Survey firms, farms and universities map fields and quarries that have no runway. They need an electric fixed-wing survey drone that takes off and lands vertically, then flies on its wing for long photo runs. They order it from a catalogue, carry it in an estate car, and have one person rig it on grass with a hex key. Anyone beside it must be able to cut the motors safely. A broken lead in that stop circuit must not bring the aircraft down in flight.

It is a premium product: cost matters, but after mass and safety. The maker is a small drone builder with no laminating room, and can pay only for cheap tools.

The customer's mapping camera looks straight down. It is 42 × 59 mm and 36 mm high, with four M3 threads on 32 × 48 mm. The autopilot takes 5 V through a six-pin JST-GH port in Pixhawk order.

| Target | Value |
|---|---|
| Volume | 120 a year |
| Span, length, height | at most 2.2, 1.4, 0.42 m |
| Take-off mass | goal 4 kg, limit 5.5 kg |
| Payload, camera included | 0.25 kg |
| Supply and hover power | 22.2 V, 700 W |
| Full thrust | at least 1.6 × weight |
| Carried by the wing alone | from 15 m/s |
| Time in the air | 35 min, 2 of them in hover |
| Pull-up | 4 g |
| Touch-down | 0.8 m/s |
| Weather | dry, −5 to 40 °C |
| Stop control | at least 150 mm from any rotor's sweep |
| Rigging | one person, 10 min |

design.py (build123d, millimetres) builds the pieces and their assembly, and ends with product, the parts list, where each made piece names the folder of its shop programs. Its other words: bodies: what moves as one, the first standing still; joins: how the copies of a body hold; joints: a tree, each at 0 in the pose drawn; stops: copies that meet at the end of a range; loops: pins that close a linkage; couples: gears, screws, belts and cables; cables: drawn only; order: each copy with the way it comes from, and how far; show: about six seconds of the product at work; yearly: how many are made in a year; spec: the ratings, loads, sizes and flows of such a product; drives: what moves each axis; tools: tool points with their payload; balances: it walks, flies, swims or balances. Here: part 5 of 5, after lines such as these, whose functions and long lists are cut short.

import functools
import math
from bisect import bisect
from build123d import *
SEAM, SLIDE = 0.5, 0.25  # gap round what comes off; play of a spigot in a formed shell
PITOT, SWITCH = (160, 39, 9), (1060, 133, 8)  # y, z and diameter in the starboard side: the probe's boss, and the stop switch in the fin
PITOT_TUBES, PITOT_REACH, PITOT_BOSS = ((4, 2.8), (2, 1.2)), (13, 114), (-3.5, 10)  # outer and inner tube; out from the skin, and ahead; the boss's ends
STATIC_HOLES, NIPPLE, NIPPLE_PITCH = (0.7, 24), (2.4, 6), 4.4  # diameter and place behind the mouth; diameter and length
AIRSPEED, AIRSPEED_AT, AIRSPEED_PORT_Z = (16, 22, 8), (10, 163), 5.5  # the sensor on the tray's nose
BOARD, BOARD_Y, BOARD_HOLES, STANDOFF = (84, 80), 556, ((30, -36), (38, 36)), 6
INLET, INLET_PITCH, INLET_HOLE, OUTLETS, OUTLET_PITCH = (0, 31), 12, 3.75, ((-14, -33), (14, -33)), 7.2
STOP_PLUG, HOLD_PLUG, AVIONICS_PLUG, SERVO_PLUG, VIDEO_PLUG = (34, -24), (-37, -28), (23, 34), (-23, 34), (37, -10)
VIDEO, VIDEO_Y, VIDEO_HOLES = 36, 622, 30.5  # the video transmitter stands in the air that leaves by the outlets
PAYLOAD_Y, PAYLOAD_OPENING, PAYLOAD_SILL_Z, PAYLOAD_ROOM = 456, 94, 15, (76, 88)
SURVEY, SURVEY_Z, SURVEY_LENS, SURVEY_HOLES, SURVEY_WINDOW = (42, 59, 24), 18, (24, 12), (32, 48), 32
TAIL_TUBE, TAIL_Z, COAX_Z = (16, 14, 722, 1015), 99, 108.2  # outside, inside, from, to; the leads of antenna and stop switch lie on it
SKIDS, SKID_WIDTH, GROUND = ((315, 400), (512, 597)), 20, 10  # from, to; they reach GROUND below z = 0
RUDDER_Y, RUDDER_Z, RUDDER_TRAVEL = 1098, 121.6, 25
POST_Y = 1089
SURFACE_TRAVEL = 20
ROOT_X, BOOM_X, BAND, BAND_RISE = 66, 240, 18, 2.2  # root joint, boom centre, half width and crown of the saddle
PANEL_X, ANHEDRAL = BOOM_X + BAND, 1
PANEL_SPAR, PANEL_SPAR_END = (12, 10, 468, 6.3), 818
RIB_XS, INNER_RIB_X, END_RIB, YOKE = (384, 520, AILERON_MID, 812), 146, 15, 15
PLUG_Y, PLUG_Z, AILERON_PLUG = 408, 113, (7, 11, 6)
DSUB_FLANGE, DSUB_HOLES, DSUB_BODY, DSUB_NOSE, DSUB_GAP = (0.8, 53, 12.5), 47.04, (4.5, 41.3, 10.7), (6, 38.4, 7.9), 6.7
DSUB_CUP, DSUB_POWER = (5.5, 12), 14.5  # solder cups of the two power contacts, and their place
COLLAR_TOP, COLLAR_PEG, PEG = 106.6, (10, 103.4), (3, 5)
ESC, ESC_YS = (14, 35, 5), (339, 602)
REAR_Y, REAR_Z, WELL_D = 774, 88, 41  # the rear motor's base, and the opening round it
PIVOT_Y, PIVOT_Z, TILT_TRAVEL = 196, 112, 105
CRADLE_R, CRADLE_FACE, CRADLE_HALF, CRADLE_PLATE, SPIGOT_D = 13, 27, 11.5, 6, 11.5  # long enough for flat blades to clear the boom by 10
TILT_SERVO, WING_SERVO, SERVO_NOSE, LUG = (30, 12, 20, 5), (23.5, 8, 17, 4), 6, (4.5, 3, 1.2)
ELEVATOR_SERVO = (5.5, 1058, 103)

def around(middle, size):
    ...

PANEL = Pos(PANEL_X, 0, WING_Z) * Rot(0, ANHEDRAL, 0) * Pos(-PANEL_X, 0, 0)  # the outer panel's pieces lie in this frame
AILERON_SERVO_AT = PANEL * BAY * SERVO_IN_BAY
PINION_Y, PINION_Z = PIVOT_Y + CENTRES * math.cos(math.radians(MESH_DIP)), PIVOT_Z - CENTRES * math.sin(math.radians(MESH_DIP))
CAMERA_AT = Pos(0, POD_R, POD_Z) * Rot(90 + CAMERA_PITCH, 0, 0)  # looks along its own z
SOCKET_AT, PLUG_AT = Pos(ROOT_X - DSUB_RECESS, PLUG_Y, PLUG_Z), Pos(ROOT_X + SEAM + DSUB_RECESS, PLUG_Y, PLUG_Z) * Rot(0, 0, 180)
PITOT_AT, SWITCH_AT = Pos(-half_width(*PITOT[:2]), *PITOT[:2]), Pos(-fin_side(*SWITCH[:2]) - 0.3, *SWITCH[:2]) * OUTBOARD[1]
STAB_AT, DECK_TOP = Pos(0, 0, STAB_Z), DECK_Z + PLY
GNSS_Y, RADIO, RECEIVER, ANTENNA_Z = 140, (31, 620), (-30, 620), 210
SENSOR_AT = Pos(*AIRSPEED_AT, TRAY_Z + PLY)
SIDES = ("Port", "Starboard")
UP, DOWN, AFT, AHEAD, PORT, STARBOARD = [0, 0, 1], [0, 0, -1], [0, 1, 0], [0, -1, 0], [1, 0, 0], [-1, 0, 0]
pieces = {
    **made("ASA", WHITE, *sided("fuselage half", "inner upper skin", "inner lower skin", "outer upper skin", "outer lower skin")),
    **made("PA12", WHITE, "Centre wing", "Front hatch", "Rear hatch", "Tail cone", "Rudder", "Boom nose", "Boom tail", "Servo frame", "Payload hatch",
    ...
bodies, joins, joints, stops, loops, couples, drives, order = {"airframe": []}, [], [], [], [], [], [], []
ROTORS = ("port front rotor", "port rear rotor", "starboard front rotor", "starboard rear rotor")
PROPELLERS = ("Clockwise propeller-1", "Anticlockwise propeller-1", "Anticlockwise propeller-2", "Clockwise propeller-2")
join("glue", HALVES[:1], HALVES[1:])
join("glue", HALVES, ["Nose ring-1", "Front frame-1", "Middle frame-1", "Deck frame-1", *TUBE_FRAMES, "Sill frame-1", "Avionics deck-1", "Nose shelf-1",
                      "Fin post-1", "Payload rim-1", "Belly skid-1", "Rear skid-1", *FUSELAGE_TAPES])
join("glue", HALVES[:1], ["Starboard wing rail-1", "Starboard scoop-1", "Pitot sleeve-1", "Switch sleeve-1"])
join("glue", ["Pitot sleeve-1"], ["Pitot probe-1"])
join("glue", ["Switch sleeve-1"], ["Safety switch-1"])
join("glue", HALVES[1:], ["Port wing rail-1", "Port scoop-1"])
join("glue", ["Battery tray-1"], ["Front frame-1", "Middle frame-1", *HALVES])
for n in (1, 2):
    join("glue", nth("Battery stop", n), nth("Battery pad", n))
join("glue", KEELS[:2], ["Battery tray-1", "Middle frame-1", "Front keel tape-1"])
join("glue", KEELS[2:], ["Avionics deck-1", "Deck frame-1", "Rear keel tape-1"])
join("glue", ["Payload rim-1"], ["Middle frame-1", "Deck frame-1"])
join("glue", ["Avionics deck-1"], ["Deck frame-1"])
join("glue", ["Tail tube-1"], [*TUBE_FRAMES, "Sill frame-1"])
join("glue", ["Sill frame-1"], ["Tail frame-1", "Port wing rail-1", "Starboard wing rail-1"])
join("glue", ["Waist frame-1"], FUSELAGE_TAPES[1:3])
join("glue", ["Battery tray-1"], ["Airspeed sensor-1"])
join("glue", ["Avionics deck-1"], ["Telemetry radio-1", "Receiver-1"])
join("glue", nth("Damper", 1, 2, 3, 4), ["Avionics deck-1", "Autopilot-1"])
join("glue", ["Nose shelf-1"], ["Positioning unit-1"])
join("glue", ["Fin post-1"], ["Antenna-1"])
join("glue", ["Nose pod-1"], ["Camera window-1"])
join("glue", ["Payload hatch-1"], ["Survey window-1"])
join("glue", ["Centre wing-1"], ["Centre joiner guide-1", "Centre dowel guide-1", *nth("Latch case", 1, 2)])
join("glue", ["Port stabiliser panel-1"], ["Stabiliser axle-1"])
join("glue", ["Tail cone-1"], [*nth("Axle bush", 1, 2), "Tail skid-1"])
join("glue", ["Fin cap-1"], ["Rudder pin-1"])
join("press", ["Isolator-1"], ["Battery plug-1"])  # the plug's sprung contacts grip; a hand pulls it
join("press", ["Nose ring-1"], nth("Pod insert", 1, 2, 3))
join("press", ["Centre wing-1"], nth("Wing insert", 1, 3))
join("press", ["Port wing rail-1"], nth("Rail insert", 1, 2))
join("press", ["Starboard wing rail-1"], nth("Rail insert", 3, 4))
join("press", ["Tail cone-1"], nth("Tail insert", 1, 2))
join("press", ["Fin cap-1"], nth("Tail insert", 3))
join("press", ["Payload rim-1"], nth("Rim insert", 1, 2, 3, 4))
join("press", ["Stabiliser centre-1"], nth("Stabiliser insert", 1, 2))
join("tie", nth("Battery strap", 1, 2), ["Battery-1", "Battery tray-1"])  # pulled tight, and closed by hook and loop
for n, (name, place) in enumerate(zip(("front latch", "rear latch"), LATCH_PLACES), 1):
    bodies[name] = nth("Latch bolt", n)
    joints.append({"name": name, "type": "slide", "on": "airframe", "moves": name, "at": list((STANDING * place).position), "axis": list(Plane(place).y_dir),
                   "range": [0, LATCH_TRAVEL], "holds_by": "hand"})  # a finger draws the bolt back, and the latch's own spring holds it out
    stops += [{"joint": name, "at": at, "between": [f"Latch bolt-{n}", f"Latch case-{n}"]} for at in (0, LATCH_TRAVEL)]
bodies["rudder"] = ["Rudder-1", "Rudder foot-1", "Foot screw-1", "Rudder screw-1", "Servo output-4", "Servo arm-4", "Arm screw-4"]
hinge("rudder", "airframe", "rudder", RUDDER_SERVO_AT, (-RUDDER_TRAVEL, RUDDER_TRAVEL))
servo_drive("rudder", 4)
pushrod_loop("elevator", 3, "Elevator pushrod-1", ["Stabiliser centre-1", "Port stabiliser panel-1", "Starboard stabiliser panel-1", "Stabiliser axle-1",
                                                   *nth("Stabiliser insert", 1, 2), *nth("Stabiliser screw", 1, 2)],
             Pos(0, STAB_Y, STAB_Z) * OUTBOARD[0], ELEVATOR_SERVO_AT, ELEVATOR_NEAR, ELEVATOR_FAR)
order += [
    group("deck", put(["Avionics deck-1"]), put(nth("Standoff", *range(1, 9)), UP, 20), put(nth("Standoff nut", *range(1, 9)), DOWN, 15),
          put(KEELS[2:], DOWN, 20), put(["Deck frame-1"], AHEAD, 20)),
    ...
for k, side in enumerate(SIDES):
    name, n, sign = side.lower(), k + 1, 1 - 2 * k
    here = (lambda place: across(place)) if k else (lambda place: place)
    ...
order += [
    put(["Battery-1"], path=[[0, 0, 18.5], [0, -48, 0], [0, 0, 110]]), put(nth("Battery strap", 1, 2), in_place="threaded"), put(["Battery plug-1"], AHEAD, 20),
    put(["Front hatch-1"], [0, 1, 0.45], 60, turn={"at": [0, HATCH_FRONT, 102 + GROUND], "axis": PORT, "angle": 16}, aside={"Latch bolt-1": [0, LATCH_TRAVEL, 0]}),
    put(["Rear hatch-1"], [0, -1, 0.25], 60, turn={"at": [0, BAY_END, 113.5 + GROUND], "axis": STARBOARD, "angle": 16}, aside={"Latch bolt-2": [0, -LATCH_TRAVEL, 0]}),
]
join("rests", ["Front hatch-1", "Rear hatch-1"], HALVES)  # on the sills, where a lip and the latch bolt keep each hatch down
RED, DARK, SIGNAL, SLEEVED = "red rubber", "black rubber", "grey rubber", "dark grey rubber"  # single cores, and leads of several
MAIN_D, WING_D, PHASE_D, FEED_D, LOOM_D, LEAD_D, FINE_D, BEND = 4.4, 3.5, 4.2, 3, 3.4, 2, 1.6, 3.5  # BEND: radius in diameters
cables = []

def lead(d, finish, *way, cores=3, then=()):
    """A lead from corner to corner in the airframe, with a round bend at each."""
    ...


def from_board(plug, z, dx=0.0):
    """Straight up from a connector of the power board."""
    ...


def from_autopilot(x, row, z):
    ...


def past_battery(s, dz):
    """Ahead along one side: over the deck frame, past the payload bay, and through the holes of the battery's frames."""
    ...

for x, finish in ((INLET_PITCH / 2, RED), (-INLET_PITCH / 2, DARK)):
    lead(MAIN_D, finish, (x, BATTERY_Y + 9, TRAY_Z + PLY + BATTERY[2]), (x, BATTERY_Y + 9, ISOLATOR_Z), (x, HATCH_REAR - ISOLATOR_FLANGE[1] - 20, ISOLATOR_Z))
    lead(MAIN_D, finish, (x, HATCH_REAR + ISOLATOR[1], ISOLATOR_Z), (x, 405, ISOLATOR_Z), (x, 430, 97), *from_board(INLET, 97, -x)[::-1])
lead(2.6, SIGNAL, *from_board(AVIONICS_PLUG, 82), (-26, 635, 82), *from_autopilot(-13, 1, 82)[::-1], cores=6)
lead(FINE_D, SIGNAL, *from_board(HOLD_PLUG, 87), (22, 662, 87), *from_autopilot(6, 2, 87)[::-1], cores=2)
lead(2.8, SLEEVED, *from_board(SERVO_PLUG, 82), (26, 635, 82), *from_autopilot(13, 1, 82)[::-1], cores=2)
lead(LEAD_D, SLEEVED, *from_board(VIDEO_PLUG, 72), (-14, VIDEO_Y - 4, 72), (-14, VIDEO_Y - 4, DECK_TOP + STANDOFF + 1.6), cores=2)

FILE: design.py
lead(LEAD_D, SLEEVED, (14, VIDEO_Y - 4, DECK_TOP + STANDOFF + 1.6), (14, VIDEO_Y - 4, 64.7), *past_battery(1, -1.3), (35, 188, 36), (28, 168, 42), (0, 122, 42), (0, 112, 42),
     (0, 84, 75), (0, 42, 75), (CAMERA_AT * Pos(0, 0, -8)).position)
lead(LEAD_D, SIGNAL, *from_autopilot(13, 2, 76), (29, 650, 76), *past_battery(1, 1.3), (36, 165, 53), (19.8, GNSS_Y, 53), cores=6)
lead(LEAD_D, SIGNAL, *from_autopilot(-13, 2, 76), (-29, 650, 76), *past_battery(-1, 0), (-35.5, 190, 35), (-31, 171, 35),
     (SENSOR_AT * Pos(-AIRSPEED[0] / 2, 8, 5)).position, cores=4)
lead(LEAD_D, SIGNAL, *from_autopilot(6, 1, 88), (0, 640, 88), (0, PAYLOAD_Y + 18, 88), (0, PAYLOAD_Y + 18, SURVEY_Z + SURVEY[2] - 3), cores=4)
lead(LEAD_D, SIGNAL, *from_autopilot(13, 3, 74), (RADIO[0] - 3, 668, 73), (RADIO[0] - 3, RADIO[1] + 12, 70), (RADIO[0] - 3, RADIO[1] + 12, DECK_TOP + 5), cores=4)
lead(FINE_D, SIGNAL, *from_autopilot(-13, 3, 72), (RECEIVER[0], 664, 72), (RECEIVER[0], RECEIVER[1] + 9, 70), (RECEIVER[0], RECEIVER[1] + 9, DECK_TOP + 3))
lead(LEAD_D, SIGNAL, *from_autopilot(-6, 4, 102), (-3, 705, 102), (-3, 1020, 102), (-9, 1032, 103), (-9, ELEVATOR_SERVO[1] - 17.5, 103))
lead(LEAD_D, SIGNAL, *from_autopilot(6, 4, 96), (0, 705, 96), (-2, 1018, 96), (-8, 1030, 95), (-8, 1066, 95), (-2, RUDDER_Y - 17.5, 104.5))
lead(1.8, SLEEVED, (RADIO[0], RADIO[1] + 20, 52), (RADIO[0] - 3, 672, 52), (22, 690, 74), (12, 690, COAX_Z), (1.1, 712, COAX_Z), (1.1, 975, COAX_Z), (1.1, 1005, 140),
     (0, POST_Y - 2, 150), (0, POST_Y - 2, ANTENNA_Z - 45), cores=2)
lead(1.8, SLEEVED, *from_board(STOP_PLUG, 90), (-22, 660, 90), (-12, 690, COAX_Z), (-1.1, 712, COAX_Z), (-1.1, 978, COAX_Z), (-1.1, 1002, SWITCH[1]),
     (SWITCH_AT * Pos(-3, 0, -12)).position, cores=2)
for y in around(PITOT[0], NIPPLE_PITCH):  # silicone hoses 4 x 2 for total and static pressure
    probe, sensor = PITOT_AT.position.X + PITOT_BOSS[1] + NIPPLE[1], AIRSPEED_AT[0] - AIRSPEED[0] / 2 - NIPPLE[1]
    level = SENSOR_AT.position.Z + AIRSPEED_PORT_Z
    lead(4, "clear", (probe, y, PITOT[1]), (probe + 3, y, PITOT[1]), (sensor - 3, y, level), (sensor, y, level), cores=1)

for k, s in enumerate((1, -1)):
    out = lambda *points: [(s * x, y, z) for x, y, z in points]  # x from the middle, outboard
    in_boom = lambda *points: [(s * BOOM_X + x, y, z) for x, y, z in points]
    outer = lambda *points: out(*((PANEL * Pos(p)).position for p in points))
    socket, plug, level = SOCKET_AT.position.X, PLUG_AT.position.X, COLLAR_TOP + ESC[2] / 2
    minus, plus = around(PLUG_Y, 2 * DSUB_POWER)
    cups, pins = plug + DSUB_CUP[1], plug + DSUB_BODY[0]
    lead(LOOM_D, SIGNAL, *from_autopilot(s * 12, 0, 93), *out((23, 620, 93), (23, PLUG_Y, 93), (42, PLUG_Y, PLUG_Z), (socket - DSUB_BODY[0], PLUG_Y, PLUG_Z)), cores=10)
    inner_pad, outer_pad = around(OUTLETS[1][0], OUTLET_PITCH)
    lead(WING_D, DARK, *from_board((-s * inner_pad, OUTLETS[1][1]), 100),
         *out((inner_pad, 432, 100), (inner_pad, 415, PLUG_Z), (inner_pad, minus, PLUG_Z), (socket - DSUB_CUP[1], minus, PLUG_Z)))
    lead(WING_D, RED, *from_board((-s * outer_pad, OUTLETS[1][1]), 100), *out((outer_pad, plus, 100), (36, plus, PLUG_Z), (socket - DSUB_CUP[1], plus, PLUG_Z)))
    for d, finish, start, y, x in ((FEED_D, DARK, (cups, minus, PLUG_Z + 1.5), 395, -4), (FEED_D, RED, (cups, plus, PLUG_Z + 1.5), 406, 4),
                                   (FINE_D, SIGNAL, (pins, PLUG_Y - 8, PLUG_Z - 2), 400.5, 0)):  # to the front speed controller
        lead(d, finish, *out(start, (92, *start[1:]), (INNER_RIB_X, y, 110), (BOOM_X + x, y, level), (BOOM_X + x, ESC_YS[0] + ESC[1], level)), cores=2)
    for d, finish, start, x in ((FEED_D, RED, (cups, plus, PLUG_Z - 1.5), -8), (FEED_D, DARK, (cups, minus, PLUG_Z - 1.5), 0),
                                (FINE_D, SIGNAL, (pins, PLUG_Y + 6, PLUG_Z - 2), -4)):  # under the joiner and over the dowel to the rear one
        back, at, under = 478 - x, BOOM_X + x + 4, 118 + x
        lead(d, finish, *out(start, (88, *start[1:]), (under, start[1], 102.3), (under, back, 102.3), (140, back, 111), (at, back, 111),
                             (at, 510, 117.2), (at, 530, 117.2), (at, 575, level), (at, ESC_YS[1], level)), cores=2)
    lead(LEAD_D, SIGNAL, *out((pins, PLUG_Y + 3, PLUG_Z + 2), (92, PLUG_Y + 3, 119), (INNER_RIB_X, PLUG_Y + 8, 119), (BOOM_X - 10, PLUG_Y + 6, 116),
                              (BOOM_X + 4, PLUG_Y + 1, PLUG_Z), (PANEL_X - AILERON_PLUG[0], PLUG_Y, PLUG_Z)))
    lead(LEAD_D, SIGNAL, *out((pins, PLUG_Y - 3, PLUG_Z + 2), (92, PLUG_Y - 3, 118), (INNER_RIB_X, PLUG_Y + 1, 117)),
         *in_boom((6, PLUG_Y - 4, 116.5), (6, 300, 116), (7.6, 272, PINION_Z), (7.6, PINION_Y + TILT_SERVO[0] - SERVO_NOSE, PINION_Z)))
    lead(LEAD_D, SIGNAL, *out((PANEL_X + SEAM + AILERON_PLUG[0], PLUG_Y, PLUG_Z)), *outer((RIB_XS[0], 416, 7), (RIB_XS[1], 430, 7), (585, 440, -2), (585, 496, -1)),
         *out((AILERON_SERVO_AT * Pos(0, 14, -WING_SERVO[2])).position))
    lead(PHASE_D, SLEEVED, *in_boom((0, ESC_YS[1] + ESC[1], level), (0, 720, level), (0, 744, REAR_Z + 2.3), (0, REAR_Y - 18.2, REAR_Z + 2.3)))
    # The loop under the tilt unit is 110 long, and full tilt takes 100 of it.
    lead(PHASE_D, SLEEVED, *in_boom((0, ESC_YS[0], level), (0, 287, level), (0, 266, 94.8), (0, 242, 94.8), (-12, 228, 57), (-12, 184, 57), (-6, 177, 78)),
         then=[[f"{SIDES[k].lower()} cradle", *in_boom((0, PIVOT_Y - CRADLE_FACE, PIVOT_Z + GROUND - 15.6)), [0.2, -0.5, 0.85]]])

spin = lambda front, rear: {r: (front if "front" in r else rear) * (-1 if "Clockwise" in p else 1) for r, p in zip(ROTORS, PROPELLERS)}
tilts = lambda port, starboard: {"port tilt": port, "starboard tilt": starboard}
surfaces = lambda roll, pitch, yaw: {"port aileron servo": roll, "starboard aileron servo": roll, "elevator servo": pitch, "rudder": yaw}

product = {
    "name": "Tilt-rotor VTOL fixed-wing survey UAV",
    "yearly": 120,
    "pieces": pieces, "bodies": bodies, "joins": joins, "joints": joints, "stops": stops, "loops": loops, "couples": couples, "drives": drives,
    "cables": cables, "order": order, "balances": True,
    "tools": [{"on": "Payload hatch-1", "at": [0, PAYLOAD_Y, SURVEY_Z + GROUND], "payload_kg": 0.25}],
    "show": [{"move": tilts(90, 90), "seconds": 1},
             {"move": spin(1080, 1080), "seconds": 1, "steady": True},
             {"move": {**spin(2160, 2160), **tilts(TILT_TRAVEL, 75)}, "seconds": 1, "steady": True},
             {"move": {**spin(3240, 3240), **tilts(55, 55)}, "seconds": 1, "steady": True},
             {"move": {**spin(4320, 3600), **tilts(0, 0), **surfaces(SURFACE_TRAVEL, -15, RUDDER_TRAVEL)}, "seconds": 1, "steady": True},
             {"move": {**spin(5400, 3600), **surfaces(-SURFACE_TRAVEL, 15, -RUDDER_TRAVEL)}, "seconds": 1, "steady": True},
             {"move": {**spin(5940, 3600), **surfaces(0, 0, 0)}, "seconds": 0.5, "steady": True}],
    "spec": {"grams": 4000, "size": [1994, 1272, 374], "volts": 22.2, "watts": 700,
             # full thrust on a rotor, and an outer panel's lift at 4 g
             "loads": [{"on": "Motor base-1", "newtons": 26, "way": AHEAD}, {"on": "Motor base-2", "newtons": 22, "way": UP},
                       {"on": "Panel spar-1", "newtons": 66, "way": UP, "at": [570, PANEL_SPAR[2], 105 + GROUND]}]},
}
